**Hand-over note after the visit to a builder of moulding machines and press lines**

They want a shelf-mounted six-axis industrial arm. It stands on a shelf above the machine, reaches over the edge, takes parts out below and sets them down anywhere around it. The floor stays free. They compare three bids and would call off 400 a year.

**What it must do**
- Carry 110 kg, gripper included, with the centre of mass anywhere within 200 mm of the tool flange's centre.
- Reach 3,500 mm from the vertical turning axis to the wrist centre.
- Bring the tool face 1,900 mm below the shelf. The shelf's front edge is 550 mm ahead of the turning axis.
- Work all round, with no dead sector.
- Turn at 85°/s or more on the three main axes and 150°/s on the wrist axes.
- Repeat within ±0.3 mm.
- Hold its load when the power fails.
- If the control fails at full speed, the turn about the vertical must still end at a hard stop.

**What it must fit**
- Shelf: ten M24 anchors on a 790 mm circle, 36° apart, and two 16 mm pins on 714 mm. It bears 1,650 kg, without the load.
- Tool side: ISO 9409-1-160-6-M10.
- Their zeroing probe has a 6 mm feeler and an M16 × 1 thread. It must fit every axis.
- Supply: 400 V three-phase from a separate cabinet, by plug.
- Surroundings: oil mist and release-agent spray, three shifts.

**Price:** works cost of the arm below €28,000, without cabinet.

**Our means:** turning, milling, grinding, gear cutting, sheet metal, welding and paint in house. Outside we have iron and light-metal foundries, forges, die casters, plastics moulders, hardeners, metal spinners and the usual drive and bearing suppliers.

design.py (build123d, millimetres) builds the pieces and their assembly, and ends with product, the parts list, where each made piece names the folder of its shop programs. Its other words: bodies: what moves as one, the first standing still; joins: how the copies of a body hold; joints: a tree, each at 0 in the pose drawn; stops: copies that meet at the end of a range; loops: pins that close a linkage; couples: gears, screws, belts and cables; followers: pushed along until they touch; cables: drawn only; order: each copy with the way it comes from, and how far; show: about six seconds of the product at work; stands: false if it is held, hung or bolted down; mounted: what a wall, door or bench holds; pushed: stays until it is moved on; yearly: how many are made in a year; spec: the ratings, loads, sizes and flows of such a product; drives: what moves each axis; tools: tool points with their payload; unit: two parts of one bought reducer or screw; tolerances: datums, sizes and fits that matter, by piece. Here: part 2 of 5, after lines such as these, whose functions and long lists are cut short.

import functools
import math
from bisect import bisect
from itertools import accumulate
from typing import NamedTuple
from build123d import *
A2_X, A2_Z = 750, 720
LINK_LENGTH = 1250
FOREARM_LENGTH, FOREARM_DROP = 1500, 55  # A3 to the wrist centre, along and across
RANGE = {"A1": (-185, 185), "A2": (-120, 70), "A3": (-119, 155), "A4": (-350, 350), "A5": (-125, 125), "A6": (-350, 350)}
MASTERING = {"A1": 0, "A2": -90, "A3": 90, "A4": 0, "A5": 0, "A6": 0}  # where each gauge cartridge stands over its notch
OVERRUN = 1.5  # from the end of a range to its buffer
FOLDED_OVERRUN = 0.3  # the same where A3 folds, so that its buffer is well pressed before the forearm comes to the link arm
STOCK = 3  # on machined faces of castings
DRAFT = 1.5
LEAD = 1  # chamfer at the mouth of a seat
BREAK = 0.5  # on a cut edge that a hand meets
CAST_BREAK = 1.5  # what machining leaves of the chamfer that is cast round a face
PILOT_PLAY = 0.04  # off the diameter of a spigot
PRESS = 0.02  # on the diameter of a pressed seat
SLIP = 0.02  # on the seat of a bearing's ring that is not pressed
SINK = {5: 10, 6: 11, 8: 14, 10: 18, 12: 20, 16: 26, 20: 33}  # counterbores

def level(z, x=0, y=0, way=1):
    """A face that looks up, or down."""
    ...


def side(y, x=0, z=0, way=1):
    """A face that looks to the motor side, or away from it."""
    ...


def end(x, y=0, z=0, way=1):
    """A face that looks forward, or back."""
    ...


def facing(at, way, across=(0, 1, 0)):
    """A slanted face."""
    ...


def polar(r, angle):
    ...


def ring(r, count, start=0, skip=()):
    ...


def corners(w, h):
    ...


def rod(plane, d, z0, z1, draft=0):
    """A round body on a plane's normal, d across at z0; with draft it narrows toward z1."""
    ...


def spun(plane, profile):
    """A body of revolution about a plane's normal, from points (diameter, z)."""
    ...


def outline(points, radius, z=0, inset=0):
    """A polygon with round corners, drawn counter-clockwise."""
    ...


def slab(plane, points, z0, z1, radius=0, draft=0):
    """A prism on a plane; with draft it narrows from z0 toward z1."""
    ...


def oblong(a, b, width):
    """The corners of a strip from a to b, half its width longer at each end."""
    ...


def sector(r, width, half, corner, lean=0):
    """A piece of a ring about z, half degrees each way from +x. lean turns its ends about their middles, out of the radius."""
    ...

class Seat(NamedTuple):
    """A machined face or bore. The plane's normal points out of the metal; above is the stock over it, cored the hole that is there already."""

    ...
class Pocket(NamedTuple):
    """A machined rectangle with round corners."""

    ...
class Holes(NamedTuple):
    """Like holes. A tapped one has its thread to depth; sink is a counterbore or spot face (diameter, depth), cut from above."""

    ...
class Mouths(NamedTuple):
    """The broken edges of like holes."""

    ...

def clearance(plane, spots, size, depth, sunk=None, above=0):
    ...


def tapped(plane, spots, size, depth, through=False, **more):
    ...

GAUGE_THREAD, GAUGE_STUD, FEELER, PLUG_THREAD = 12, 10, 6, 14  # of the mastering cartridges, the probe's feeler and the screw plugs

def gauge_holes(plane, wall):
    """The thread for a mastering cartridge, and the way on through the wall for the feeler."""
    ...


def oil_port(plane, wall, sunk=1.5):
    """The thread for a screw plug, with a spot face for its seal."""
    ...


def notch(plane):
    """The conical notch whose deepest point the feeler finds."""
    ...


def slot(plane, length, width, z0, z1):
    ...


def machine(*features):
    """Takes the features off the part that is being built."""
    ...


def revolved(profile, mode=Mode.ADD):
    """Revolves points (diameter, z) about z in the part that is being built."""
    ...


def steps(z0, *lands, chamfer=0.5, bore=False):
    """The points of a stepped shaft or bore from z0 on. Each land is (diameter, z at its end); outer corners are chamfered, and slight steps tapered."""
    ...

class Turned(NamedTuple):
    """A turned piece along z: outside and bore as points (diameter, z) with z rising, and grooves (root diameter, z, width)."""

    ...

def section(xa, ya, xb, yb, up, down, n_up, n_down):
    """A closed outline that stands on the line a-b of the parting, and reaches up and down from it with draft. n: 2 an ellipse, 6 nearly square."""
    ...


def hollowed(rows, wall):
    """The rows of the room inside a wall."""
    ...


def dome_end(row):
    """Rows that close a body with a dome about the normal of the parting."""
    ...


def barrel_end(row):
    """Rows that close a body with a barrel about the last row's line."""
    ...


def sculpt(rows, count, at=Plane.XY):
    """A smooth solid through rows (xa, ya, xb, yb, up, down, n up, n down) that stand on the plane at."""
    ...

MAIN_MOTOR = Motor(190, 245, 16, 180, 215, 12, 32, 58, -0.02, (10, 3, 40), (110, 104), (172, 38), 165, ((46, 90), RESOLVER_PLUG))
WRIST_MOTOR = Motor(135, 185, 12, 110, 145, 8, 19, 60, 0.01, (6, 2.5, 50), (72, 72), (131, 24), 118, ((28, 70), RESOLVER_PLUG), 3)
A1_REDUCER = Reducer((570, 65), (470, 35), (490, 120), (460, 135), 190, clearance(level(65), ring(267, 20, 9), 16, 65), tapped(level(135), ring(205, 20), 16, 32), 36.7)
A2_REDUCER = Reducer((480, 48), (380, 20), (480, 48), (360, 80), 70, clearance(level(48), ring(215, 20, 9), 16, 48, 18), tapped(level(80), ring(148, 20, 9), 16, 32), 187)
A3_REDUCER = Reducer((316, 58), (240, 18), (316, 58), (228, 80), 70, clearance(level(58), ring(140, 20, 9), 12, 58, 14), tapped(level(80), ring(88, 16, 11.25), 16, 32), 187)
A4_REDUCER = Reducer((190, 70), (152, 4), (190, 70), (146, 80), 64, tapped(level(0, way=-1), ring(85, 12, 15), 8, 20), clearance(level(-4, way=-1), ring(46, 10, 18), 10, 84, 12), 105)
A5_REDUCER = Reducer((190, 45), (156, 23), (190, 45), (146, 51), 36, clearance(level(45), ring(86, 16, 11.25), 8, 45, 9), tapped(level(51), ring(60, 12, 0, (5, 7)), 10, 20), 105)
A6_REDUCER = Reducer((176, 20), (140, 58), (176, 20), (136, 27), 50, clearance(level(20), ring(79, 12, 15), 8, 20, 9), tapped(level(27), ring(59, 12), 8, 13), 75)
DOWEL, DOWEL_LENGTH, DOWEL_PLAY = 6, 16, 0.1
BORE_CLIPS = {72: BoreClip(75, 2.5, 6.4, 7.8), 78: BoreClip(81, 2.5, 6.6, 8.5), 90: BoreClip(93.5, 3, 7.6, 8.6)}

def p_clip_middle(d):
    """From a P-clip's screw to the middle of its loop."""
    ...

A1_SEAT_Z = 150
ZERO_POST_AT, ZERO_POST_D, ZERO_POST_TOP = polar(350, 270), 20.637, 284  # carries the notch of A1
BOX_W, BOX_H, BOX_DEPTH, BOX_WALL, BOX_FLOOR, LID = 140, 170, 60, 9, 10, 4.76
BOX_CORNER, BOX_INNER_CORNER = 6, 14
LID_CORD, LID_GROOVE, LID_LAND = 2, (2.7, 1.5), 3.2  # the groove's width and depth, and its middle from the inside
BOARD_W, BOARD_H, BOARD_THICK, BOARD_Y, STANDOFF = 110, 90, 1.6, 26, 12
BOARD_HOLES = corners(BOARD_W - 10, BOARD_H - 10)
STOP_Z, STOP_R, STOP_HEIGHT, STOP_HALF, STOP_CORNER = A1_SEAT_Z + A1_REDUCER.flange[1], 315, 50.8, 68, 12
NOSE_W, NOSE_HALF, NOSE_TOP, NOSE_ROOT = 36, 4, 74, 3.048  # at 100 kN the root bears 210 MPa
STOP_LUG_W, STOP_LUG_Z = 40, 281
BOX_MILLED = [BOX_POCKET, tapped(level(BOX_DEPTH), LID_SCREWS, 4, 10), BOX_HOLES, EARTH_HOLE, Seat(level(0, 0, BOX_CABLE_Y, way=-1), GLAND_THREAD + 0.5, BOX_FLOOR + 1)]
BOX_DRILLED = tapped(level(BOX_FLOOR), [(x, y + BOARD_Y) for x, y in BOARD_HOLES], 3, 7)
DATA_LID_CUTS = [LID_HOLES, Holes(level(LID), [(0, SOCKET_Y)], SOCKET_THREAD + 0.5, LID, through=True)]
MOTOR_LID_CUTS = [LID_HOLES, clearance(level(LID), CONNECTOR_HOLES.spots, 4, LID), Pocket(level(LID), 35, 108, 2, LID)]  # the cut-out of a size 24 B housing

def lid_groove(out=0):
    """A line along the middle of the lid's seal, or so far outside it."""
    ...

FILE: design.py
def make_junction_box():
    width, depth = LID_GROOVE
    with BuildPart() as box:
        with BuildSketch():
            RectangleRounded(BOX_W, BOX_H, BOX_CORNER)
        extrude(amount=BOX_DEPTH)
        extrude(Face(outline(*lid_groove(width / 2), BOX_DEPTH), [outline(*lid_groove(-width / 2), BOX_DEPTH)]), depth, (0, 0, -1), mode=Mode.SUBTRACT)
        machine(*BOX_MILLED, BOX_DRILLED)
    return box.part


def make_lid_seal():
    path = outline(*lid_groove())
    with BuildPart() as seal:
        with BuildSketch(Plane(path @ 0, z_dir=path % 0)):
            Circle(LID_CORD / 2)
        sweep(path=path)
    return seal.part


def box_lid(cuts):
    with BuildPart() as lid:
        with BuildSketch():
            RectangleRounded(BOX_W, BOX_H, BOX_CORNER)
        extrude(amount=LID)
        machine(*cuts)
    return lid.part


def make_data_lid():
    return box_lid(DATA_LID_CUTS)


def make_motor_lid():
    return box_lid(MOTOR_LID_CUTS)


def make_resolver_board():
    with BuildPart() as board:
        Box(BOARD_W, BOARD_H, BOARD_THICK, align=(Align.CENTER, Align.CENTER, Align.MIN))
        machine(Holes(level(BOARD_THICK), BOARD_HOLES, 3.2, BOARD_THICK, through=True))
    return board.part


# ================================================================ rotating column
# Sections fan round the throat: x and z of the throat, x and z of the back, reach to the far side and to the motor side, fullness of each.
COLUMN_ROWS = [
    (405, 308, -430, 308, 250, 430, 2, 2),
    (378, 362, -424, 440, 225, 418, 2, 2),
    (385, 412, -384, 600, 185, 398, 2.1, 2.1),
    (415, 450, -265, 780, 140, 368, 2.2, 2.2),
    (462, 476, -50, 915, 105, 335, 2.3, 2.3),
    (525, 490, 220, 975, 85, 312, 2.5, 2.4),
    (600, 486, 450, 988, 75, 302, 2.6, 2.5),
    (680, 473, 620, 982, 70, 298, 2.6, 2.5),
    (A2_X, A2_Z - 255, A2_X, A2_Z + 255, 70, 295, 2.6, 2.5),
]
COLUMN_WALL = 14
RING_D, RING_Z = 924, 296
A1_FACE_Z = A1_SEAT_Z + A1_REDUCER.output[1]
FLOOR_Z = 322  # the floor inside
SWELL_R, SWELL_Z, SWELL_ANGLES = (225, 265, 330, 400), 340, (-45, 160)  # the floor swells where it spans from the reducer's rim to the wall
A1_MODULE, A1_PINION_TEETH, A1_GEAR_TEETH = 2.5, 20, 102
A1_MOTOR_X, A1_MOTOR_Z = -A1_MODULE * (A1_PINION_TEETH + A1_GEAR_TEETH) / 2, 378
GEAR_ROOM_D, GEAR_ROOM_Z, GUARD_TUBE_D = 268, 319, 96
WELL_X = 228
WELL = [(WELL_X, -520), (WELL_X, 130), (100, 235), (-120, 235), (-520, 90), (-520, -520)]  # the opening for the A1 motor
SILL_TOE, SILL_KNEE, SILL_R = (50, 300), (WELL_X, 470), 250  # x and z; the far wall sweeps out of that opening's edge, down to the hub and the balancer's wall
RECESS_D, A2_MOTOR_Y = 356, 42
BALANCER_PIVOT, BALANCER_Y, PIN_BOSS_Y, PIN_FACE_D, PIN_D, PIN_DEPTH = (-330, 640), -280, -255, 98, 50, 38
BRACKET = [(-372, 312), (200, 312), (200, 380), (100, 425), (-80, 455), (-275, 570), (-288, 650), (-372, 650)]  # the wall that takes the balancer's pull
BRACKET_THICK, PIN_BOSS_D, PIN_THREAD_DEPTH = 28, 96, 28
LIFTING_LUG_ANGLE = 137
BUFFER_HEIGHT = 30


def lug_face(x, y, z, angle):
    """The face of a lug, with draft from the parting at y = 0; angle is its normal's, from x toward z."""
    (c, s), (flat, rise) = polar(1, angle), polar(1, DRAFT)
    return facing((x, y, z), (c * flat, math.copysign(rise, y), s * flat))


def lug(face, y0, y1, width, thick):
    """The lug behind a face, from y0 out to y1."""
    n = Vector(face.z_dir.X, face.z_dir.Z).normalized()
    t, p = Vector(-n.Y, n.X) * (width / 2), Vector(face.origin.X, face.origin.Z) + n * (abs(y0 - face.origin.Y) * math.tan(math.radians(DRAFT)))
    return slab(Plane.XZ, [(q.X, q.Y) for q in (p - t, p + t, p + t - n * thick, p - t - n * thick)], -y0, -y1, 6, DRAFT)


def pin_seat(x, z, through=False):
    """The face, the bore and the thread for a pin of the counterbalance."""
    face = side(PIN_BOSS_Y, x, z, -1)
    return [Seat(face, PIN_FACE_D, above=STOCK), Seat(face, PIN_D, PIN_DEPTH + 1, fit=True), tapped(face.offset(-PIN_DEPTH - 1), [(0, 0)], 16, PIN_THREAD_DEPTH, through)]


# The link arm's upper lug meets one buffer, and a lug on its ribbed side the other; both stand square to the radius
A2_STOP_R, A2_STOP_ANGLE, A2_STOP_WIDTH = 272, 232, 44
A2_STOP = Vector(*polar(A2_STOP_R, A2_STOP_ANGLE)) - Vector(*polar(BUFFER_HEIGHT, A2_STOP_ANGLE + 90))
A2_BUFFERS = [lug_face(A2_X - 291, -82, A2_Z + 10, 90), lug_face(A2_X + A2_STOP.X, -27, A2_Z + A2_STOP.Y, A2_STOP_ANGLE + 90)]
A2_BUFFER_LUGS = [(-108, 54, 60), (-49, A2_STOP_WIDTH, 60)]  # the y of its end, width and length of each
NOSE_PAD = lug_face(A2_X + 70, 95, A2_Z - 245, -74)
A2_GAUGE_R, A2_GAUGE_ANGLE, A2_GAUGE_Y, A2_GAUGE_WALL = 308, 187, -124, 42  # between the buffers, pointing at the rim of the link arm's hub
A2_GAUGE = lug_face(A2_X + polar(A2_GAUGE_R, A2_GAUGE_ANGLE)[0], A2_GAUGE_Y, A2_Z + polar(A2_GAUGE_R, A2_GAUGE_ANGLE)[1], A2_GAUGE_ANGLE)
A1_GAUGE = level(FLOOR_Z, *ZERO_POST_AT)
LIFTING_LUG, LIFTING_PAD = [(350, 310), (466, 310), (440, 640), (330, 640)], lug_face(A2_X, 26, A2_Z + 261, 90)
# Three threads for M16 hoist rings stand round the centre of mass of the folded robot: in the lug, in the nose and in the floor
LIFTING_HOLES = [tapped(level(LIFTING_LUG[2][1]), [polar(412, LIFTING_LUG_ANGLE)], 16, 28), tapped(LIFTING_PAD, [(0, 0)], 16, 26), tapped(level(FLOOR_Z), [polar(400, 245)], 16, 23, through=True)]
COLUMN_PADS = [side(y, x, z) for x, y, z in ((145, 368, 589), (18, 391, 563), (153, 381, 404), (45, 418, 380))]  # for the user's cable clamps
COLUMN_PAD_HOLES = [tapped(pad, [(0, 0)], 8, 12) for pad in COLUMN_PADS]
COLUMN_PORT = facing((364, 163, 436), (0.77, 0.38, -0.51))
COLUMN_CLIP = tapped(side(-122, 290, 540, -1), [(0, 0)], 6, 12)  # holds the hose where its loop round A2 begins
# The spur gears dip in oil. It goes in under a breather, and is drawn off through a port over a channel in the room's floor
GEAR_DECK_Z, A1_DRAIN_R, A1_DRAIN_ANGLE, A1_CHANNEL = GEAR_ROOM_Z + 16, 170, -63, (20, 12)
A1_FILLER, A1_DRAIN = oil_port(level(GEAR_DECK_Z, 55, -70), GEAR_DECK_Z - GEAR_ROOM_Z, 2), oil_port(level(FLOOR_Z, *polar(A1_DRAIN_R, A1_DRAIN_ANGLE)), FLOOR_Z - A1_FACE_Z - A1_CHANNEL[1], 2)
# A bracket on the deck holds the trunk of the harness in a P-clip over the axis, where its twist ends
TRUNK_CLIP, TRUNK_CLIP_Z, HOLDER_SHEET, HOLDER_BEND, HOLDER_CORNER = 60, 95, 4.76, 5, 6
HOLDER_Y, HOLDER_X, HOLDER_FOOT = p_clip_middle(TRUNK_CLIP)[2], (55, 105), 50
HOLDER_UPRIGHT = [(HOLDER_X[1], 70), (65, TRUNK_CLIP_Z + 15), (-12, TRUNK_CLIP_Z + 15), (-12, TRUNK_CLIP_Z - 15), (HOLDER_X[0], 30)]  # x and z
HOLDER_HOLES = clearance(level(HOLDER_SHEET), [(x, HOLDER_FOOT - 13) for x in (HOLDER_X[0] + 11, HOLDER_X[1] - 11)], 6, HOLDER_SHEET)
HOLDER_EYE = clearance(side(0, -p_clip_middle(TRUNK_CLIP)[0], TRUNK_CLIP_Z, -1), [(0, 0)], 6, HOLDER_SHEET)
A2_LEAD_HOLE, A2_LEAD_HOLE_Y = polar(185, 223), (62, 140)  # from the recess into the column
COLUMN_GAUGES = [*gauge_holes(A1_GAUGE, 23), *gauge_holes(A2_GAUGE, A2_GAUGE_WALL + 6)]
A1_OUTPUT_HOLES = clearance(level(FLOOR_Z), A1_REDUCER.output_holes.spots, 16, FLOOR_Z - A1_FACE_Z, 2)
WELL_SCREWS = range(9, 12)  # of these, three are sunk under the A1 motor
A1_WELL_HOLES = A1_OUTPUT_HOLES._replace(spots=[A1_OUTPUT_HOLES.spots[k] for k in WELL_SCREWS], above=A1_MOTOR_Z - FLOOR_Z)
COLUMN_MILLED = [
    Seat(level(A1_FACE_Z - 5, way=-1), 500, cored=GEAR_ROOM_D, above=STOCK),
    Seat(level(A1_FACE_Z - 5, way=-1), A1_REDUCER.output[0], 5, GEAR_ROOM_D, fit=True),
    Seat(level(GEAR_ROOM_Z, way=-1), GUARD_TUBE_D, 16, GUARD_TUBE_D - 2 * STOCK, fit=True),
    Seat(level(A1_MOTOR_Z, A1_MOTOR_X), 256, cored=MAIN_MOTOR.pilot - 2 * STOCK, above=STOCK),
    Seat(level(A1_MOTOR_Z, A1_MOTOR_X), MAIN_MOTOR.pilot, 6, MAIN_MOTOR.pilot - 2 * STOCK, fit=True),
    tapped(level(A1_MOTOR_Z, A1_MOTOR_X), MAIN_MOTOR.spots, 12, 24),
    A1_OUTPUT_HOLES,
    A1_WELL_HOLES,
    A1_FILLER,
    A1_DRAIN,
    tapped(level(GEAR_DECK_Z, 0, HOLDER_Y), HOLDER_HOLES.spots, 6, 9),
    Seat(side(0, A2_X, A2_Z, -1), 486, cored=A2_REDUCER.pilot[0] - 2 * STOCK, above=STOCK),
    Seat(side(0, A2_X, A2_Z, -1), A2_REDUCER.pilot[0], 21, A2_REDUCER.pilot[0] - 2 * STOCK, fit=True),
    tapped(side(0, A2_X, A2_Z, -1), A2_REDUCER.case_holes.spots, 16, 34),
    *pin_seat(*BALANCER_PIVOT, through=True),
    Seat(side(A2_MOTOR_Y, A2_X, A2_Z), 262, cored=MAIN_MOTOR.pilot - 2 * STOCK, above=STOCK),
    Seat(side(A2_MOTOR_Y, A2_X, A2_Z), MAIN_MOTOR.pilot, 20, MAIN_MOTOR.pilot - 2 * STOCK, fit=True),
    tapped(side(A2_MOTOR_Y, A2_X, A2_Z), MAIN_MOTOR.spots, 12, 20, through=True),
]
COLUMN_DRILLED = [*[tapped(face, [(0, 0)], 8, 20) for face in A2_BUFFERS], *COLUMN_PAD_HOLES, *COLUMN_GAUGES, *LIFTING_HOLES, COLUMN_CLIP, Holes(COLUMN_PORT, [(0, 0)], 25, 26, through=True)]
COLUMN_MOUTHS = [Mouths(holes.plane, holes.spots, holes.d) for holes in (*LIFTING_HOLES, *COLUMN_PAD_HOLES)]


def balancer_bracket():
    return slab(Plane.XZ, BRACKET, -PIN_BOSS_Y - BRACKET_THICK, -PIN_BOSS_Y, 12).fuse(rod(side(PIN_BOSS_Y, *BALANCER_PIVOT), PIN_BOSS_D, -STOCK, PIN_DEPTH + 1 + PIN_THREAD_DEPTH))


@functools.cache
def column_outer():
    """The column as its pattern forms it."""
    with BuildPart() as column:
        add(sculpt(COLUMN_ROWS + dome_end(COLUMN_ROWS[-1]), 34, Plane.XZ))
        add(rod(side(-STOCK, A2_X, A2_Z, -1), 660, 0, 120, -20), mode=Mode.SUBTRACT)  # room for the link arm's hub
        add([lug(face, 5, *size) for face, size in zip(A2_BUFFERS, A2_BUFFER_LUGS)])
        add(lug(A2_GAUGE, 5, A2_GAUGE_Y - 16, 38, A2_GAUGE_WALL + 6))
        under = A1_FACE_Z - 5 - STOCK
        revolved([(0, under), (490, under), (520, RING_Z + 6), (860, RING_Z + 2), (RING_D - 8, RING_Z), (RING_D, RING_Z + 5), (RING_D, RING_Z + 13), (RING_D - 12, RING_Z + 20), (860, RING_Z + 27), (800, RING_Z + 34), (0, RING_Z + 34)])
        add(slab(Plane(Rot(0, 0, LIFTING_LUG_ANGLE) * Plane.XZ.location), LIFTING_LUG, -14, 14, 8))
        extrude(Pos(0, 0, STOP_LUG_Z) * Rot(0, 0, 180) * sector(STOP_R, STOP_LUG_W, NOSE_HALF, 4), RING_Z + 10 - STOP_LUG_Z, (0, 0, 1))
        add([lug(NOSE_PAD, 2, 128, 100, 30), lug(LIFTING_PAD, 2, 52, 52, 20)])
        add([rod(COLUMN_PORT, 100, -10, 0, 70), rod(COLUMN_CLIP.plane, 40, -24, 0, 15), *[slab(pad, corners(38, 38), -22, 0, 18, 15) for pad in COLUMN_PADS]])
    return column.part


@functools.cache
def column_room():
    """What the cores leave hollow."""
    rows = hollowed(COLUMN_ROWS, COLUMN_WALL)
    a2, motor = side(0, A2_X, A2_Z), level(0, A1_MOTOR_X)
    with BuildPart() as room:
        add(slab(Plane.XY, WELL, 300, 1100, 100))
        with BuildSketch(Plane.XZ) as sill:
            Polygon(SILL_TOE, (A2_X, SILL_TOE[1]), (WELL_X, A2_Z), SILL_KNEE, align=None)
            fillet(sill.vertices().sort_by_distance(SILL_KNEE)[0], SILL_R)
        extrude(amount=-PIN_BOSS_Y, mode=Mode.SUBTRACT)
        add(sculpt(rows + dome_end(rows[-1]), 34, Plane.XZ))
        add(rod(Plane.XY, 1600, 250, FLOOR_Z), mode=Mode.SUBTRACT)
        with BuildSketch(Plane.XZ.rotated((0, 0, SWELL_ANGLES[0]))):
            Polygon(*zip(SWELL_R, (FLOOR_Z, SWELL_Z, SWELL_Z, FLOOR_Z)), align=None)
        revolve(axis=Axis.Z, revolution_arc=SWELL_ANGLES[1] - SWELL_ANGLES[0], mode=Mode.SUBTRACT)
        add(spun(a2, [(0, -150), (800, -150), (686, 11), (536, 11), (482, 46), (RECESS_D + 34, 46), (RECESS_D + 28, 60), (RECESS_D + 28, 400), (0, 400)]), mode=Mode.SUBTRACT)
        add(rod(Plane.XY, 310, 300, GEAR_DECK_Z, 15), mode=Mode.SUBTRACT)
        add([rod(motor, 206, 300, A1_MOTOR_Z + STOCK), *[rod(level(0, A1_MOTOR_X + x, y), 34, 300, A1_MOTOR_Z + STOCK) for x, y in MAIN_MOTOR.spots]], mode=Mode.SUBTRACT)
        add(balancer_bracket(), mode=Mode.SUBTRACT)
        bore = MAIN_MOTOR.pilot - 2 * STOCK
        add(spun(a2, [(0, -20), (A2_REDUCER.pilot[0] - 6, -20), (A2_REDUCER.pilot[0] - 6, 23), (bore, 23), (bore, A2_MOTOR_Y + STOCK), (RECESS_D - 20, A2_MOTOR_Y + STOCK), (RECESS_D, A2_MOTOR_Y + 13), (RECESS_D, 330), (0, 330)]))
        add(rod(side(0, A2_X + A2_LEAD_HOLE[0], A2_Z + A2_LEAD_HOLE[1]), 80, *A2_LEAD_HOLE_Y))
        add(slab(Plane.XY, oblong(polar(GEAR_ROOM_D / 2, A1_DRAIN_ANGLE), polar(A1_DRAIN_R, A1_DRAIN_ANGLE), A1_CHANNEL[0]), 250, A1_FACE_Z + A1_CHANNEL[1], 8))
        add([rod(Plane.XY, GEAR_ROOM_D, 250, GEAR_ROOM_Z), rod(Plane.XY, GUARD_TUBE_D - 2 * STOCK, 300, 400), rod(motor, 70, 250, 360), rod(motor, bore, GEAR_ROOM_Z + 18, 400)])
    return room.part


def make_rotating_column():
    with BuildPart() as column:
        add(column_outer())
        add(balancer_bracket())
        add(column_room(), mode=Mode.SUBTRACT)
        machine(*COLUMN_MILLED, *COLUMN_DRILLED, *COLUMN_MOUTHS)
    return column.part


def holder_leg(*points):
    """A leg of the harness bracket, from its bend at the first and last point; the other corners are round."""
    face = Face(Wire.make_polygon(points))
    return face.fillet_2d(HOLDER_CORNER, [corner for corner in face.vertices() if abs(corner.Y - points[0][1]) > 1])


def make_harness_bracket():
    (x0, x1), out = HOLDER_X, HOLDER_BEND + HOLDER_SHEET
    with BuildPart() as bracket:
        extrude(holder_leg((x1, out), (x1, HOLDER_FOOT), (x0, HOLDER_FOOT), (x0, out)), HOLDER_SHEET, (0, 0, 1))
        with BuildSketch(Plane.YZ.offset(x0)):
            with Locations((out, out)):
                Circle(out)
                Circle(HOLDER_BEND, mode=Mode.SUBTRACT)
            Rectangle(out, out, align=Align.MIN, mode=Mode.INTERSECT)
        extrude(amount=x1 - x0)
        extrude(Plane.XZ * holder_leg((x1, out), *HOLDER_UPRIGHT, (x0, out)), HOLDER_SHEET, (0, 1, 0))
        machine(HOLDER_HOLES, HOLDER_EYE)
    return bracket.part


# ================================================================ link arm
A2_HUB_R, A3_HUB_R = 250, 160
LINK_TOP = [(225, 135), (305, 74), (420, 46), (635, 73), (817, 98), (1030, 128)]
LINK_BOTTOM = [(245, -241), (621, -177), (946, -132), (1090, -135)]
LINK_PARTING, LINK_BACK, LINK_BACK_SLOPE = -140, 100, 0.036  # the smooth far side lies so far behind the parting
LINK_FACE = [(-300, -54), (260, -54), (760, -133), (1500, -133)]  # the ribbed side, cranked to pass the forearm
LINK_WALL, RIB = 15, 13
LINK_ARCS = [((170, -190), (513, -14), (1130, -12)), ((170, 22), (650, -104), (1130, 28))]
LINK_RIBS = [((781, 92), (778, 38)), ((630, 68), (636, 20)), ((425, 40), (451, -38)), ((507, -18), (521, -85)), ((466, -74), (475, -200)), ((627, -104), (634, -172)), ((793, -97), (806, -146)), ((911, -72), (933, -130)), ((874, 36), (880, -78)), ((950, 112), (945, 28))]
HUB_RIB_ANGLES = (45, 140, 185, 230, 275)
DUCT, DUCT_D = ((120, -198, -94), (1170, -238, 9)), 52  # the harness runs inside
HUMP, HUMP_WIDTH, HUMP_Y, CORE_HOLE = ((605, -47), (835, -24)), 72, -160, 30
HUMP_ROOM_Y = -220  # the hump is hollow down into the duct
LINK_LUG = [(150, 160), (215, 115), (266, 176), (200, 237)]
LOWER_LUG_ANGLE, LOWER_LUG_THICK, LOWER_LUG_Y = A2_STOP_ANGLE + RANGE["A2"][1] + OVERRUN, 34, -7
A3_GAUGE_R, A3_GAUGE_ANGLE, A3_GAUGE_Y = 218, -92, -165  # on an ear of the small hub
A3_FACE_Y, A3_RIM_Y = -62, -281
A2_HUB_Y, A3_HUB_Y, HUB_FLOOR = -A2_REDUCER.output[1], A3_FACE_Y - A3_REDUCER.output[1], 26
BALANCER_LEVER, PIN_BOSS_W = 205, 86
BALANCER_EYE = polar(BALANCER_LEVER, math.degrees(math.atan2(BALANCER_PIVOT[1] - A2_Z, BALANCER_PIVOT[0] - A2_X)) + 270)  # shortest with the link arm upright
A3_LUG_R, A3_LUG_WIDTH = 205, 44
LINK_HUB_HOLES = [clearance(side(y - HUB_FLOOR - 2, x, 0, -1), r.output_holes.spots, 16, HUB_FLOOR + 2, 2) for x, y, r in ((0, A2_HUB_Y, A2_REDUCER), (LINK_LENGTH, A3_HUB_Y, A3_REDUCER))]
LINK_MILLED = [
    Seat(side(LINK_FACE[0][1]), A2_REDUCER.output[0], LINK_FACE[0][1] - A2_HUB_Y, 230, fit=True),
    Seat(side(LINK_FACE[-1][1], LINK_LENGTH), A3_REDUCER.output[0], LINK_FACE[-1][1] - A3_HUB_Y, 120, fit=True),
    *LINK_HUB_HOLES,
    Seat(side(A3_RIM_Y, LINK_LENGTH, way=-1), 300, cored=230, above=STOCK),
    *pin_seat(*BALANCER_EYE),
]
A3_GAUGE_AT = Vector(LINK_LENGTH, 0) + Vector(*polar(A3_GAUGE_R, A3_GAUGE_ANGLE))
LINK_GAUGES = gauge_holes(side(A3_GAUGE_Y, A3_GAUGE_AT.X, A3_GAUGE_AT.Y, -1), LINK_FACE[-1][1] - A3_GAUGE_Y)
A2_NOTCH_WAY = polar(1, A2_GAUGE_ANGLE + MASTERING["A2"])
A2_NOTCH_Y = A2_GAUGE_Y + (A2_GAUGE_R - A2_HUB_R) * math.tan(math.radians(DRAFT))
LINK_DRILLED = [*LINK_GAUGES, notch(facing((A2_NOTCH_WAY[0] * (A2_HUB_R - 0.5), A2_NOTCH_Y, A2_NOTCH_WAY[1] * (A2_HUB_R - 0.5)), (A2_NOTCH_WAY[0], 0, A2_NOTCH_WAY[1])))._replace(above=1)]


def link_outline(inset, depth):
    """The link arm's outline, drawn in by inset; depth 0 is the parting and 1 the far side, a negative one is millimetres toward the ribs."""

    def flank(points, a, b, way):
        ends = [Vector(*polar(A2_HUB_R, a)), Vector(*polar(A3_HUB_R, b)) + Vector(LINK_LENGTH, 0)]
        spots = [ends[0], *(Vector(*p) for p in points), ends[1]]
        ways = [Vector(*polar(1, a - 90 * way)), *((q - p).normalized() for p, q in zip(spots, spots[2:])), Vector(*polar(1, b - 90 * way))]
        spots = [p + Vector(u.Y, -u.X) * (way * inset) for p, u in zip(spots, ways)]
        return Edge.make_spline(spots, [ways[0], ways[-1]]), spots[0], spots[-1]

    (top, a, b), (bottom, c, d) = flank(LINK_TOP, 55, 100, 1), flank(LINK_BOTTOM, -86, -102, -1)
    wire = Wire([top, Edge.make_three_point_arc(b, (LINK_LENGTH + A3_HUB_R - inset, 0), d), bottom, Edge.make_three_point_arc(c, (inset - A2_HUB_R, 0), a)])
    y, slope = (LINK_PARTING - depth * LINK_BACK, depth * LINK_BACK_SLOPE) if depth > 0 else (LINK_PARTING - depth, 0)
    return Plane((0, y, 0), (1, -slope, 0), (-slope, -1, 0)) * wire


@functools.cache
def link_outer():
    with BuildPart() as link:
        add(Solid.make_loft([link_outline(2.6, -95), link_outline(0, 0)], ruled=True))
        add(Solid.make_loft([link_outline(inset, depth) for inset, depth in ((0, 0), (1.5, 0.3), (4.5, 0.58), (11, 0.82), (25, 1))]))
        add(rod(side(A3_RIM_Y - STOCK, LINK_LENGTH, way=-1), 400, 0, 20), mode=Mode.SUBTRACT)
        ear = oblong((LINK_LENGTH + polar(A3_HUB_R, A3_GAUGE_ANGLE)[0], polar(A3_HUB_R, A3_GAUGE_ANGLE)[1]), tuple(A3_GAUGE_AT)[:2], 30)
        add(upper_lug())
        add(slab(Plane.XZ, LINK_LUG, -LINK_PARTING, 150, 8, 30))
        add([slab(Plane.XZ, ear, -LINK_PARTING, -y, 12, DRAFT) for y in (LINK_FACE[-1][1], A3_GAUGE_Y)])
        add(pin_boss())
    return link.part


def upper_lug():
    return slab(Plane.XZ, LINK_LUG, -LINK_PARTING, 60, 8, DRAFT)


def pin_boss():
    return rod(side(LINK_PARTING, *BALANCER_EYE, -1), PIN_BOSS_W, 0, LINK_PARTING - PIN_BOSS_Y + STOCK, DRAFT)


def arc_rib(a, b, c):
    """A curved rib through three points, with draft."""
    arc = Edge.make_three_point_arc(*[(x, 0, z) for x, z in (a, b, c)])
    centre, d = arc.arc_center, 2 * arc.radius
    plane = side(0, centre.X, centre.Z)
    return spun(plane, [(d - RIB + 2, -30), (d + RIB - 2, -30), (d + RIB + 4, -300), (d - RIB - 4, -300)])


@functools.cache
def link_room():
    a2, a3 = side(0, way=-1), side(0, LINK_LENGTH, way=-1)
    start, stop = map(Vector, DUCT)
    duct, length = facing(start, stop - start), (stop - start).length
    with BuildPart() as room:
        add(Solid.make_loft([link_outline(LINK_WALL + inset, depth) for inset, depth in ((0, -110), (2, 0.3), (7, 0.7), (16, 0.86))], ruled=True))
        add([rod(a2, 392, 0, 300), rod(a3, 2 * A3_HUB_R - 12, 0, 300)], mode=Mode.SUBTRACT)
        for arc in LINK_ARCS:
            add(arc_rib(*arc) & slab(Plane.XZ, [(150, -260), (1150, -260), (1150, 200), (150, 200)], 0, 320), mode=Mode.SUBTRACT)
        ribs = [*LINK_RIBS, *((polar(195, a), polar(238, a)) for a in HUB_RIB_ANGLES)]
        add([slab(Plane.XZ, oblong(a, b, RIB + 2), 300, 30, 0, 0.4) for a, b in ribs], mode=Mode.SUBTRACT)
        add([rod(duct, DUCT_D + 22, 0, length), slab(Plane.XZ, oblong(*HUMP, HUMP_WIDTH), -HUMP_Y, 300, HUMP_WIDTH / 2 - 1)], mode=Mode.SUBTRACT)
        add(rod(side(LINK_PARTING, *BALANCER_EYE), PIN_BOSS_W, 0, 100), mode=Mode.SUBTRACT)  # the pin's boss rises to the ribbed side, where its riser stands
        add(slab(Plane.XY, [*LINK_FACE, (1500, 0), (-300, 0)], -300, 300))
        add(rod(duct, DUCT_D, 0, length))
        add([rod(side(HUMP_Y, x, z), CORE_HOLE, 5, -55) for x, z in HUMP])
        add(slab(Plane.XZ, oblong(*HUMP, HUMP_WIDTH - 2 * RIB), LINK_WALL - HUMP_Y, -HUMP_ROOM_Y, HUMP_WIDTH / 2 - RIB - 1))
        for plane, y, bowl, bore, pilot in ((a2, A2_HUB_Y, 346, 230, A2_REDUCER.output[0]), (a3, A3_HUB_Y, 226, 120, A3_REDUCER.output[0])):
            floor = HUB_FLOOR + 2 - y
            add(spun(plane, [(0, 30), (pilot - 2 * STOCK, 30), (pilot - 2 * STOCK, -y - STOCK), (bore, -y - STOCK), (bore, floor), (bowl - 12, floor), (bowl, floor + 6), (bowl + 8, 300), (0, 300)]))
        add([pin_boss(), rod(side(A2_HUB_Y - HUB_FLOOR, *BALANCER_EYE, -1), PIN_BOSS_W, 0, A2_HUB_Y - HUB_FLOOR - LINK_PARTING)], mode=Mode.SUBTRACT)
    return room.solids().sort_by(SortBy.VOLUME)[-1]


def a3_lug():
    return slab(Plane.XZ, oblong((LINK_LENGTH - A3_LUG_R - 3, 0), (LINK_LENGTH - A3_LUG_R + 3, 0), A3_LUG_WIDTH), 165, 92, 6)


def lower_lug():
    """It rises from the outer wall, past the ribbed side."""
    inner, outer = A2_STOP_R - A2_STOP_WIDTH / 2, A2_STOP_R + A2_STOP_WIDTH / 2 - 4
    plane = Plane(Rot(0, -LOWER_LUG_ANGLE, 0) * Plane.XZ.location)
    return slab(plane, [(inner, 0), (outer, 0), (outer, LOWER_LUG_THICK), (inner, LOWER_LUG_THICK)], -LINK_PARTING, -LOWER_LUG_Y, 4)


def make_link_arm():
    with BuildPart() as link:
        add(link_outer())
        add(link_room(), mode=Mode.SUBTRACT)
        add([a3_lug(), lower_lug()])
        machine(*LINK_MILLED, *LINK_DRILLED)
    return link.part


# ================================================================ arm housing and extension
PLATE_X, PLATE, MOTOR_PITCH = -220, 16, 155
ARM_END_X, JOINT_D, JOINT_PILOT, JOINT_SPIGOT, JOINT_PLAY = 575, 240, 200, 6, 0.1
JOINT_R = 112
JOINT_SPOTS, JOINT_DOWEL = ring(JOINT_R, 16, 11.25), [(-JOINT_R, 0)]
# x, bottom, top, reach to the far side and to the motor side, fullness of each
ARM_ROWS = [
    (PLATE_X - STOCK, -292, 182, 76, 78, 7, 7),
    (-170, -286, 182, 77, 86, 6, 5),
    (-80, -266, 180, 78, 104, 5, 3.6),
    (50, -228, 176, 78, 124, 4, 3),
    (130, -204, 152, 78, 130, 3.6, 2.8),
    (215, -184, 104, 82, 127, 3, 2.5),
    (300, -176, 74, 102, 122, 2.4, 2.2),
    (400, -174, 65, 117, 119, 2.1, 2.1),
    (ARM_END_X - 12, -173, 63, 117, 117, 2, 2),
]
ARM_WALL = 11
A3_MOTOR_Y, A3_MOTOR_FLOOR, A3_POCKET_D, A3_POCKET_X = 58, 25, 290, 104
A3_SEAT_EDGE = [(-20, 50), (140, 50), (140, 72), (88, 96), (-20, 96)]  # the hose's groove leaves the seat whole under the motor's flange, and it runs out into the groove's wall
BULKHEAD_X, HUB_BEARING_X = -157, -151
FEED_POSTS, FEED_POST_D = [polar(136, angle) for angle in (115, 245, 295)], 36  # they feed the A3 motor's seat from the reducer's
HOSE_D, GROOVE_D, GROOVE = 40, 54, ((0, 76, 114), (300, 18, 92))
CLIP_FOOT = 38  # it holds the hose clear of the A3 motor
ARM_CAP, ARM_CAP_D = side(122, 396, -FOREARM_DROP), 85
ARM_FIN = [(-60, 120), (235, 40), (222, 150), (86, 220), (-50, 172)]
ARM_FIN_ROOM = [(-40, 110), (215, 45), (209, 141), (85, 205), (-38, 163)]
GROOVE_LIP, GROOVE_LIP_W = ((135, 112, 98), (270, 76, 66)), 16  # the ends of the ridge beside the hose
ARM_PAD = facing((325, 58, 62), (0.11, 0.42, 0.9))  # for the user's cable clamp
WRIST_MOTOR_Z = {"A4": MOTOR_PITCH - FOREARM_DROP, "A5": -MOTOR_PITCH - FOREARM_DROP, "A6": -FOREARM_DROP}
BELT_SEAT = WRIST_MOTOR.pilot + 0.6  # the A4 and A5 motors slide in oblong seats: inward to take their belts, outward to tension them

HUB_BEARING, INNER_HUB_BEARING = (60, 78, 14), (35, 47, 10)


def a3_buffer(angle, way, overrun):
    """The face under the buffer that the link arm's lug meets just past an end of A3."""
    n, (x, z) = 180 + angle - overrun * way + 90 * way, polar(A3_LUG_R, 180 + angle - overrun * way)
    dx, dz = polar(A3_LUG_WIDTH / 2 + BUFFER_HEIGHT, n)
    return lug_face(x - dx, -104, z - dz, n)


A3_BUFFERS = [a3_buffer(RANGE["A3"][0], 1, OVERRUN), a3_buffer(RANGE["A3"][1], -1, FOLDED_OVERRUN)]
A3_BUFFER_LUG, A3_LUG_Y, A3_BUFFER_ROOTS = 70, -126, (-40, -62)  # its length, its end, and the y to which the wall under each is filled
ARM_EYE_PAD = lug_face(-166, -30, 192, 90)  # for an M12 eye bolt, DIN 580
ARM_EYE_DEPTH, ARM_EYE_BOSS = 22, (32, 32)  # the thread for its shank of 20.5, and the diameter and depth of the boss that keeps it blind
OVER_TUBES = [(x, z) for x, z in A3_REDUCER.case_holes.spots if abs(z + FOREARM_DROP) < 20]  # these screw holes of the reducer open into the way of the drive tubes
ARM_MILLED = [
    Seat(side(A3_FACE_Y, way=-1), 322, cored=A3_REDUCER.pilot[0] - 2 * STOCK, above=STOCK),
    Seat(side(A3_FACE_Y, way=-1), A3_REDUCER.pilot[0], 20, A3_REDUCER.pilot[0] - 2 * STOCK, fit=True),
    tapped(side(A3_FACE_Y, way=-1), [spot for spot in A3_REDUCER.case_holes.spots if spot not in OVER_TUBES], 12, 29),
    tapped(side(A3_FACE_Y, way=-1), OVER_TUBES, 12, 33, through=True),
    Pocket(side(A3_MOTOR_Y), 194, 194, 20, cored=MAIN_MOTOR.pilot - 2 * STOCK, above=STOCK),
    Seat(side(A3_MOTOR_Y), MAIN_MOTOR.pilot, A3_MOTOR_FLOOR, MAIN_MOTOR.pilot - 2 * STOCK, fit=True),
    tapped(side(A3_MOTOR_Y), MAIN_MOTOR.spots, 12, A3_MOTOR_FLOOR, through=True),
    Seat(ARM_CAP, ARM_CAP_D, 10, ARM_CAP_D - 2 * STOCK, fit=True),
    Pocket(end(PLATE_X, 0, -FOREARM_DROP, -1), 166, 484, 26, above=STOCK),
    *[Pocket(end(PLATE_X, 0, WRIST_MOTOR_Z[axis], -1), BELT_SEAT, BELT_SEAT + 2 * WRIST_MOTOR.shift, BELT_SEAT / 2 - 0.1, PLATE, WRIST_MOTOR.pilot - 2 * STOCK) for axis in ("A4", "A5")],
    Seat(end(PLATE_X, 0, WRIST_MOTOR_Z["A6"], -1), WRIST_MOTOR.pilot, PLATE, WRIST_MOTOR.pilot - 2 * STOCK, fit=True),
    *[tapped(end(PLATE_X, 0, z, -1), WRIST_MOTOR.spots, 8, PLATE + 1, through=True) for z in WRIST_MOTOR_Z.values()],
    Seat(end(BULKHEAD_X, 0, -FOREARM_DROP, -1), HUB_BEARING[1], HUB_BEARING_X + HUB_BEARING[2] - BULKHEAD_X, 72, fit=True),
    BORE_CLIPS[HUB_BEARING[1]].seat(end(HUB_BEARING_X, 0, -FOREARM_DROP, -1)),
    Seat(end(ARM_END_X, 0, -FOREARM_DROP), JOINT_D + 4, cored=186, above=STOCK),
    Seat(end(ARM_END_X, 0, -FOREARM_DROP), JOINT_PILOT, JOINT_SPIGOT + 2, 186, fit=True),
    tapped(end(ARM_END_X, 0, -FOREARM_DROP), JOINT_SPOTS, 8, 22),
    Holes(end(ARM_END_X, 0, -FOREARM_DROP), JOINT_DOWEL, DOWEL, DOWEL_LENGTH / 2, ream=True),
]
A3_NOTCH = notch(side(A3_LUG_Y, *polar(A3_GAUGE_R, A3_GAUGE_ANGLE + MASTERING["A3"]), -1))
GROOVE_WAY = (Vector(GROOVE[1]) - Vector(GROOVE[0])).normalized()
GROOVE_OUT = GROOVE_WAY.cross(Vector(0, 0.6, 0.8)).cross(GROOVE_WAY).normalized()
CLIP_HOLE = tapped(Plane(Vector(GROOVE[0]) + GROOVE_WAY * 143 - GROOVE_OUT * (GROOVE_D / 2 + 1), GROOVE_WAY, GROOVE_OUT), [(0, 0)], 6, ARM_WALL, through=True)
ARM_DRILLED = [*[tapped(face, [(0, 0)], 8, 20) for face in A3_BUFFERS], tapped(ARM_EYE_PAD, [(0, 0)], 12, ARM_EYE_DEPTH), A3_NOTCH, CLIP_HOLE, tapped(ARM_PAD, [(0, 0)], 8, 9)]


def arm_rows():
    return [(x, z0, x, z1, *rest) for x, z0, z1, *rest in ARM_ROWS]


def hose_groove(d, past=0):
    """A channel with a round floor, open toward GROOVE_OUT."""
    start, stop = map(Vector, GROOVE)
    return slot(Plane(start + GROOVE_OUT * 60, GROOVE_OUT, GROOVE_WAY), 120 + d, d, -past, (stop - start).length + past)


def plate_chamfer():
    """What the pattern lacks round the edge of the motor plate."""
    _, z0, z1, far, near, *fullness = ARM_ROWS[0]
    x, reach = PLATE_X + CAST_BREAK, CAST_BREAK + STOCK + 1
    cone = Solid.make_loft([Plane.XZ * section(x + out, z0 - out, x + out, z1 + out, far + out, near + out, *fullness) for out in (-reach, reach)], ruled=True)
    return rod(end(x, 0, -FOREARM_DROP), 700, 0.5 - reach, reach - 0.5) - cone


@functools.cache
def arm_outer():
    with BuildPart() as arm:
        add(sculpt(arm_rows(), 28, Plane.XZ))
        add(plate_chamfer(), mode=Mode.SUBTRACT)
        add(spun(end(ARM_END_X, 0, -FOREARM_DROP), [(0, -28), (JOINT_D, -28), (JOINT_D, -LEAD), (JOINT_D - 2 * (LEAD + STOCK), STOCK), (0, STOCK)]))
        add(rod(ARM_CAP, 118, -20, 0, 20))
        add(slab(Plane.XZ, ARM_FIN, 0, 58, 10, 6))
        add(slab(Plane.XZ, ARM_FIN, 0, -14, 10, 50))
        add([lug(face, 0, A3_LUG_Y, 48, A3_BUFFER_LUG) for face in A3_BUFFERS])
        add([lug(ARM_EYE_PAD, 0, -58, 70, 30), rod(ARM_PAD, 60, -8, 0, 68)])
        (x0, y0, z0), (x1, y1, z1) = GROOVE_LIP
        ridge = slab(Plane.XZ, oblong((x0, z0), (x1, z1), GROOVE_LIP_W + 4), -20, -y0 - 1, GROOVE_LIP_W / 2, DRAFT)
        add(ridge & slab(Plane.XY, [(x0 - 20, 0), (x1 + 20, 0), (x1 + 20, y1), (x0 - 20, y0)], 0, 200))
    return arm.part


def a3_pocket(grow, y):
    return rod(side(y), A3_POCKET_D + 2 * grow, 0, 120) & slab(side(y), oblong((A3_POCKET_X + grow - 200, 0), (-300, 0), 400), -1, 121)


@functools.cache
def arm_room():
    a3, shafts = side(0), end(0, 0, -FOREARM_DROP)
    with BuildPart() as room:
        add(sculpt(hollowed(arm_rows(), ARM_WALL), 28, Plane.XZ))
        add(slab(Plane.XZ, ARM_FIN_ROOM, 1, 46, 10, 6))
        add([rod(shafts, 700, -300, PLATE_X + PLATE), rod(shafts, 300, ARM_END_X - 30, 700), rod(a3, 316, -24, -120), rod(a3, 346, A3_FACE_Y + 8, -120), rod(ARM_CAP, 108, -16, 10)], mode=Mode.SUBTRACT)
        for face, y in zip(A3_BUFFERS, A3_BUFFER_ROOTS):
            root = face.offset(-A3_BUFFER_LUG / 2).origin
            add(rod(side(y, root.X, root.Z), A3_BUFFER_LUG + 26, 0, -70), mode=Mode.SUBTRACT)
        add(rod(ARM_EYE_PAD, ARM_EYE_BOSS[0], 0, -ARM_EYE_BOSS[1]), mode=Mode.SUBTRACT)
        add(rod(shafts, 66, BULKHEAD_X, 200))  # the drive tubes pass the reducer's boss
        add(a3_pocket(ARM_WALL, A3_MOTOR_Y - A3_MOTOR_FLOOR), mode=Mode.SUBTRACT)
        add([rod(side(0, x, z), FEED_POST_D, -30, A3_MOTOR_Y - 20) for x, z in FEED_POSTS], mode=Mode.SUBTRACT)
        add(hose_groove(GROOVE_D + 2 * ARM_WALL, ARM_WALL), mode=Mode.SUBTRACT)
        add(slab(shafts, corners(240, 100), BULKHEAD_X, HUB_BEARING_X + 19), mode=Mode.SUBTRACT)
        add(a3_pocket(0, A3_MOTOR_Y + STOCK))
        add([hose_groove(GROOVE_D) - slab(Plane.XZ, A3_SEAT_EDGE, 0, -A3_MOTOR_Y - STOCK, 10), rod(CLIP_HOLE.plane, 22, 0, 6)])
        pilot = A3_REDUCER.pilot[0] - 2 * STOCK
        add(spun(a3, [(0, -100), (330, -100), (326, A3_FACE_Y - STOCK), (pilot, A3_FACE_Y - STOCK), (pilot, -20), (MAIN_MOTOR.pilot - 2 * STOCK, -20), (MAIN_MOTOR.pilot - 2 * STOCK, 100), (0, 100)]))
        add([rod(end(PLATE_X, 0, z), WRIST_MOTOR.pilot - 2 * STOCK, -40, PLATE + 10) for z in WRIST_MOTOR_Z.values()])
        add([rod(shafts, 72, BULKHEAD_X - 5, HUB_BEARING_X + 25), rod(shafts, 186, ARM_END_X - 40, ARM_END_X + 50), rod(ARM_CAP, ARM_CAP_D - 2 * STOCK, -30, 20)])
    return room.part


def make_arm_housing():
    with BuildPart() as arm:
        add(arm_outer())
        add(arm_room(), mode=Mode.SUBTRACT)
        machine(*ARM_MILLED, *ARM_DRILLED)
    return arm.part


EXTENSION_LENGTH, EXTENSION_D, EXTENSION_BORE, EXTENSION_FLANGES = 400, 208, 186, (14, 48)
A4_HOUSING_LENGTH, A4_HOUSING_NOSE, A4_WALL = 140, 216, (55, 70)
EXTENSION_HOLES = [clearance(level(EXTENSION_FLANGES[0]), JOINT_SPOTS, 8, EXTENSION_FLANGES[0]), clearance(level(EXTENSION_LENGTH - EXTENSION_FLANGES[1], way=-1), JOINT_SPOTS, 8, EXTENSION_FLANGES[1])]
A4_HOUSING_HOLES = [tapped(level(0, way=-1), JOINT_SPOTS, 8, 20), clearance(level(A4_WALL[0], way=-1), A4_REDUCER.case_holes.spots, 8, A4_WALL[1] - A4_WALL[0])]
EXTENSION_DOWELS = [Holes(level(0, way=-1), JOINT_DOWEL, DOWEL + DOWEL_PLAY, DOWEL_LENGTH / 2 + 1), Holes(level(EXTENSION_LENGTH), JOINT_DOWEL, DOWEL, DOWEL_LENGTH / 2, ream=True)]
A4_NOTCH_Z, A4_PLUG_Z = 128, 112


def a4_flank(z, angle):
    """A point of the housing's cone, looking out."""
    r = (JOINT_D + (A4_HOUSING_NOSE - JOINT_D) * (z - 26) / (A4_HOUSING_LENGTH - 28)) / 2
    return facing((*polar(r, angle), z), (*polar(1, angle), 0), (0, 0, 1))


A4_HOUSING_DRILLED = [notch(a4_flank(A4_NOTCH_Z, 180))._replace(above=1), tapped(a4_flank(A4_PLUG_Z, -10), [(0, 0)], 8, 9)._replace(above=1)]
SPIGOT = [(JOINT_PILOT - JOINT_PLAY - 2, -JOINT_SPIGOT), (JOINT_PILOT - JOINT_PLAY, 1 - JOINT_SPIGOT), (JOINT_PILOT - JOINT_PLAY, 0), (JOINT_D - 2, 0), (JOINT_D, 1)]
WAIST = EXTENSION_FLANGES[0], EXTENSION_LENGTH - EXTENSION_FLANGES[1]
EXTENSION_TUBE = Turned(
    [*SPIGOT, (JOINT_D, WAIST[0] - BREAK), (JOINT_D - 2 * BREAK, WAIST[0]), (EXTENSION_D, WAIST[0]), (EXTENSION_D, WAIST[1]), (JOINT_D - 2 * BREAK, WAIST[1]), (JOINT_D, WAIST[1] + BREAK), (JOINT_D, EXTENSION_LENGTH - 1), (JOINT_D - 2, EXTENSION_LENGTH)],
    steps(-JOINT_SPIGOT, (EXTENSION_BORE, EXTENSION_LENGTH - JOINT_SPIGOT - 2), (JOINT_PILOT, EXTENSION_LENGTH), chamfer=1, bore=True),
)
A4_SHELL = Turned(
    [*SPIGOT, (JOINT_D, 26), (A4_HOUSING_NOSE, A4_HOUSING_LENGTH - 2), (A4_HOUSING_NOSE - 4, A4_HOUSING_LENGTH)],
    steps(-JOINT_SPIGOT, (EXTENSION_BORE, A4_WALL[0]), (A4_REDUCER.pilot[0] + 2, A4_WALL[1]), (A4_REDUCER.flange[0], A4_HOUSING_LENGTH), chamfer=1, bore=True),
)


def make_arm_extension():
    with BuildPart() as extension:
        EXTENSION_TUBE.build()
        machine(*EXTENSION_HOLES, *EXTENSION_DOWELS)
    return extension.part


def make_a4_housing():
    with BuildPart() as housing:
        A4_SHELL.build()
        machine(*A4_HOUSING_HOLES, EXTENSION_DOWELS[0], *A4_HOUSING_DRILLED)
    return housing.part


# ================================================================ wrist body, its covers, and swing housing
# The arm on the motor side holds the belt and the reducer of A5; the far arm holds the belt of A6, and the trunnion.
NECK_D, NECK_X = 186, -379
# x, far side, motor side, half height, fullness
WRIST_ROWS = [(-356, -88, 88, 88, 2), (-344, -96, 118, 99, 2.3), (-320, -99, 146, 102, 2.7), (-285, -99, 155, 102, 3), (-250, -99, 155, 102, 3.3), (-160, -100, 155, 100, 4.4), (-70, -100, 155, 97, 5.4), (0, -100, 155, 96, 5.4)]
WRIST_WALL = 8
SIDE_ARM_Y, WEB_Y, BELT_FLOOR_Y, COVER_Y, COVER_WALL = 80, 106, 113, 124, 6  # the near arm's inside at the throat and over the reducer, and the floor under its belt
COVER_BOSS_D, COVER_BOSS_Y = 180, 157
BELT_ROOM = [(-78, -60), (-78, 60), (-225, 60), (-292, 42), (-312, 16), (-312, -16), (-292, -42), (-225, -60)]
PULLEY_ROOM_D, HEAD_ROOM_D = 84, 144  # round the reducer's pulley and its screws
BELT_SLOT = [(-97, 29), (-3, 29), (-3, 43), (-36, 44), (-97, 58)]  # for each run of the belt; it flares, and stays 4 clear with the idler at its highest
FAR_ARM_Y, FAR_FACE_Y, FAR_FACE_X, FORK_BEARING = -64, -90, -262, (120, 150, 16)
THROAT = 106  # from the swung nose's axis to the throat
APEX_X, STUB_WAY = {"A5": -269, "A6": -179}, {"A5": 1, "A6": -1}  # the mitre pairs in the neck, and the side to which each turns its drive
IDLER_D, IDLER_THROW, IDLER_HEIGHT, IDLER_LIFT = 52, 7, 31, {"A5": 21, "A6": 19}  # the belts' eccentric idlers
IDLERS = {"A5": side(BELT_FLOOR_Y, -192, -IDLER_LIFT["A5"]), "A6": side(FAR_FACE_Y, -97, IDLER_LIFT["A6"], -1)}
SHAFT_BEARING, STUB_BEARING_Y, STUB_BOSS_Y, GEAR_WAY_D = (35, 72, 27), 45, (40, 85), 68.5
NECK_BEARING, NECK_WEB_X, NECK_WEB_Z, NECK_CORE_D = (45, 68, 12), (-233, -219), 46, 62  # a web between the stubs' bosses carries the far end of the two shafts in the neck
STUB_CLIP_Y = STUB_BEARING_Y + SHAFT_BEARING[2]
SWING_D, NOSE_D, NOSE_X, SWING_FAR_Y, SWING_NEAR_Y, SWING_BORE = 190, 184, 180, -58, 77, 84
SWING_ROOM_D = 166
NOSE_FLAT_Y = -80  # where the nose passes the far arm
A5_SEAT_Y = 58
A5_FACE_Y = A5_SEAT_Y + A5_REDUCER.output[1]
COVER_SPOTS = [(x, way * z) for x, z in ((-105, 80), (-165, 80), (-232, 74), (-285, 61), (-322, 27)) for way in (1, -1)]
COVER_RING, DOWEL_SPOTS, TRUNNION_SPOTS = ring(81, 10, 18, (4, 5)), [(-135, 80), (-135, -80)], ring(51, 6)
COVER_FACE = (-124, 450, 196)  # the x of its middle, its length and its height
FAR_COVER_D, FAR_COVER_W, FAR_COVER_FLANGE, FAR_ROOM_W, FAR_ROOM_DEPTH, FAR_COVER_WALL = 180, 144, 7, 106, 36, 5
FAR_COVER_SPOTS = [*[polar(83, a) for a in (0, 55, -55, 110, -110)], *[(APEX_X["A6"] + x, z) for x, z in (polar(65, a) for a in (90, -90, 150, -150))]]
A5_BUFFERS = [facing((x, 0, way * z), (math.sin(math.radians(RANGE["A5"][1])), 0, -way * math.cos(math.radians(RANGE["A5"][1])))) for way in (1, -1) for x, z in [polar(math.hypot(THROAT, 160), RANGE["A5"][1] + math.degrees(math.atan2(THROAT, 160)))]]
# The cartridges of A4 and A6 stand in ears on the far side, over the A4 housing and over the tool flange
A4_GAUGE, A4_EAR = side(-132, ARM_END_X + EXTENSION_LENGTH + A4_NOTCH_Z - FOREARM_LENGTH, 0, -1), [(-412, -132), (-362, -132), (-344, -85), (-378, -85), (-378, -114), (-412, -114)]
A6_GAUGE, A6_EAR = side(-123, 215, 0, -1), [(166, -123), (228, -123), (228, -105), (179, -105), (179, -84), (160, -84)]
EAR_W, EAR_WALL = 28, 18
A5_GAUGE, COVER_PAD_X = side(COVER_BOSS_Y + 3, -99.5), -116  # its feeler passes between the runs of the belt to a rib of the swing housing
FEELER_BOSS_D = 22  # body and cover meet round the feeler's way, and shut it off from the belt
# The mitre gears run in oil, which fills two thirds of the neck and of the swing housing. Each room has a filler, and a drain that the wrist turns to the bottom.
WRIST_PLUG, SWING_PLUG = level(106, -238, 18), side(94, 128)
WRIST_FILLER, SWING_FILLER = oil_port(WRIST_PLUG, 13, 1), oil_port(SWING_PLUG, 22, 1)
WRIST_DRAIN, SWING_DRAIN = oil_port(side(-106, -305, 0, -1), 16, 2), oil_port(level(-NOSE_D / 2, 112, 0, -1), 21, 2)
WRIST_DRAIN_PAD = [(-328, -95), (-321, -106), (-289, -106), (-282, -95)]
A5_OUTPUT_HOLES = clearance(side(COVER_Y), A5_REDUCER.output_holes.spots, 10, COVER_Y - A5_FACE_Y)
DOWEL_HOLES = Holes(side(COVER_Y), DOWEL_SPOTS, 5, 9, ream=True)
FAR_FACE = side(FAR_FACE_Y, way=-1)


def stub_seat(axis, mouth):
    """The bore for a stub shaft's bearing, the way for its gear, and the groove for its circlip."""
    way, x = STUB_WAY[axis], APEX_X[axis]
    floor = side(way * STUB_BEARING_Y, x, 0, way)
    return [Seat(floor.offset(mouth - STUB_BEARING_Y), SHAFT_BEARING[1], mouth - STUB_BEARING_Y, 66, fit=True), Seat(floor, GEAR_WAY_D, 6, 66), BORE_CLIPS[SHAFT_BEARING[1]].seat(floor.offset(SHAFT_BEARING[2]))]


STUB_SEATS = {"A5": stub_seat("A5", STUB_BOSS_Y[1]), "A6": stub_seat("A6", -FAR_FACE_Y)}
WRIST_MILLED = [
    Seat(end(NECK_X, way=-1), NECK_D + 4, cored=NECK_CORE_D, above=STOCK),
    Seat(end(NECK_X, way=-1), A4_REDUCER.output[0], 4, NECK_CORE_D, fit=True),
    Seat(end(NECK_X + 4, way=-1), SHAFT_BEARING[1] - PRESS, SHAFT_BEARING[2], NECK_CORE_D, fit=True),
    Seat(end(NECK_X + 4 + SHAFT_BEARING[2], way=-1), NECK_BEARING[1] + SLIP, 10, NECK_CORE_D, fit=True),
    Seat(end(NECK_WEB_X[0], way=-1), NECK_BEARING[1] + SLIP, NECK_WEB_X[1] - NECK_WEB_X[0], NECK_CORE_D),  # its lead-in is cast
    tapped(end(NECK_X + 4, way=-1), A4_REDUCER.output_holes.spots, 10, 22),
    Pocket(FAR_FACE.shift_origin(((FAR_FACE_X + 130) / 2, FAR_FACE_Y, 0)), 130 - FAR_FACE_X, 250, 26, above=STOCK),
    Seat(FAR_FACE, FORK_BEARING[1] - PRESS, FAR_ARM_Y - FAR_FACE_Y + 1, FORK_BEARING[1] - 2 * STOCK, fit=True),
    tapped(FAR_FACE, FAR_COVER_SPOTS, 5, 9.5),
    tapped(IDLERS["A6"], [(0, 0)], 8, 16),
    Seat(side(WEB_Y, way=-1), A5_REDUCER.output[0], A5_FACE_Y - WEB_Y, PULLEY_ROOM_D),
    Pocket(side(COVER_Y, COVER_FACE[0]), *COVER_FACE[1:], 10, above=STOCK),
    tapped(side(COVER_Y), COVER_SPOTS + COVER_RING, 5, 9.5),
    DOWEL_HOLES,
    tapped(IDLERS["A5"].offset(STOCK), [(0, 0)], 8, 16 + STOCK, sink=(28, STOCK)),
    A5_OUTPUT_HOLES,
    Holes(side(COVER_Y, A5_GAUGE.origin.X), [(0, 0)], FEELER + 1, COVER_Y - SIDE_ARM_Y, through=True),
    WRIST_DRAIN,
    WRIST_FILLER,
]
WRIST_GAUGES = [tapped(A4_GAUGE, [(0, 0)], GAUGE_THREAD, EAR_WALL, through=True)]
WRIST_DRILLED = [*WRIST_GAUGES, *[tapped(face, [(0, 0)], 6, 9, through=True) for face in A5_BUFFERS]]
COVER_GAUGES = gauge_holes(A5_GAUGE, A5_GAUGE.origin.Y - COVER_Y)
COVER_HOLES = [clearance(side(COVER_Y + 5), COVER_SPOTS, 5, 5, 1, 18), clearance(side(COVER_BOSS_Y), COVER_RING, 5, COVER_BOSS_Y - COVER_Y, 6)]
COVER_MOUTHS = Mouths(COVER_HOLES[1].plane, COVER_RING, SINK[5])
COVER_DOWELS = [Holes(side(COVER_Y, way=-1), DOWEL_SPOTS[:1], DOWEL_HOLES.d, 8, ream=True), Pocket(side(COVER_Y, *DOWEL_SPOTS[1], -1), DOWEL_HOLES.d + PILOT_PLAY, 7, 2.2, 8)]  # a hole and a slot keep the gauge in its place
COVER_MILLED = [Pocket(side(COVER_Y, COVER_FACE[0], 0, -1), *COVER_FACE[1:], 10, above=STOCK), *COVER_DOWELS, *COVER_HOLES, *COVER_GAUGES]
FAR_COVER_HOLES = clearance(level(FAR_COVER_FLANGE), FAR_COVER_SPOTS, 5, FAR_COVER_FLANGE, 1.5)
SWING_MILLED = [
    Seat(side(SWING_NEAR_Y), A5_REDUCER.flange[0] + 1, SWING_NEAR_Y - A5_SEAT_Y, A5_REDUCER.pilot[0] - 2 * STOCK),
    Seat(side(A5_SEAT_Y), A5_REDUCER.pilot[0], A5_REDUCER.pilot[1] + 1, A5_REDUCER.pilot[0] - 2 * STOCK, fit=True),
    tapped(side(A5_SEAT_Y), A5_REDUCER.case_holes.spots, 8, 16),
    notch(side(A5_SEAT_Y - 1, A5_GAUGE.origin.X)),
    Seat(side(SWING_FAR_Y, way=-1), 146, cored=SWING_BORE - 2 * STOCK, above=STOCK + 4),
    Seat(side(SWING_FAR_Y, way=-1), SWING_BORE, 17, SWING_BORE - 2 * STOCK, fit=True),
    tapped(side(SWING_FAR_Y, way=-1), TRUNNION_SPOTS, 5, 11.5),
    Seat(end(NOSE_X), NOSE_D + 4, cored=A6_REDUCER.pilot[0] - 2 * STOCK, above=STOCK),
    Seat(end(NOSE_X), A6_REDUCER.pilot[0], 34, A6_REDUCER.pilot[0] - 2 * STOCK, fit=True),
    tapped(end(NOSE_X), A6_REDUCER.case_holes.spots, 8, 17),
]
SWING_GAUGES = [tapped(A6_GAUGE, [(0, 0)], GAUGE_THREAD, EAR_WALL, through=True)]


def wrist_rows(wall=0):
    rows = [(x, y0, x, y1, h, h, n, n) for x, y0, y1, h, n in WRIST_ROWS]
    rows = hollowed(rows, wall) if wall else rows
    return rows + barrel_end(rows[-1])
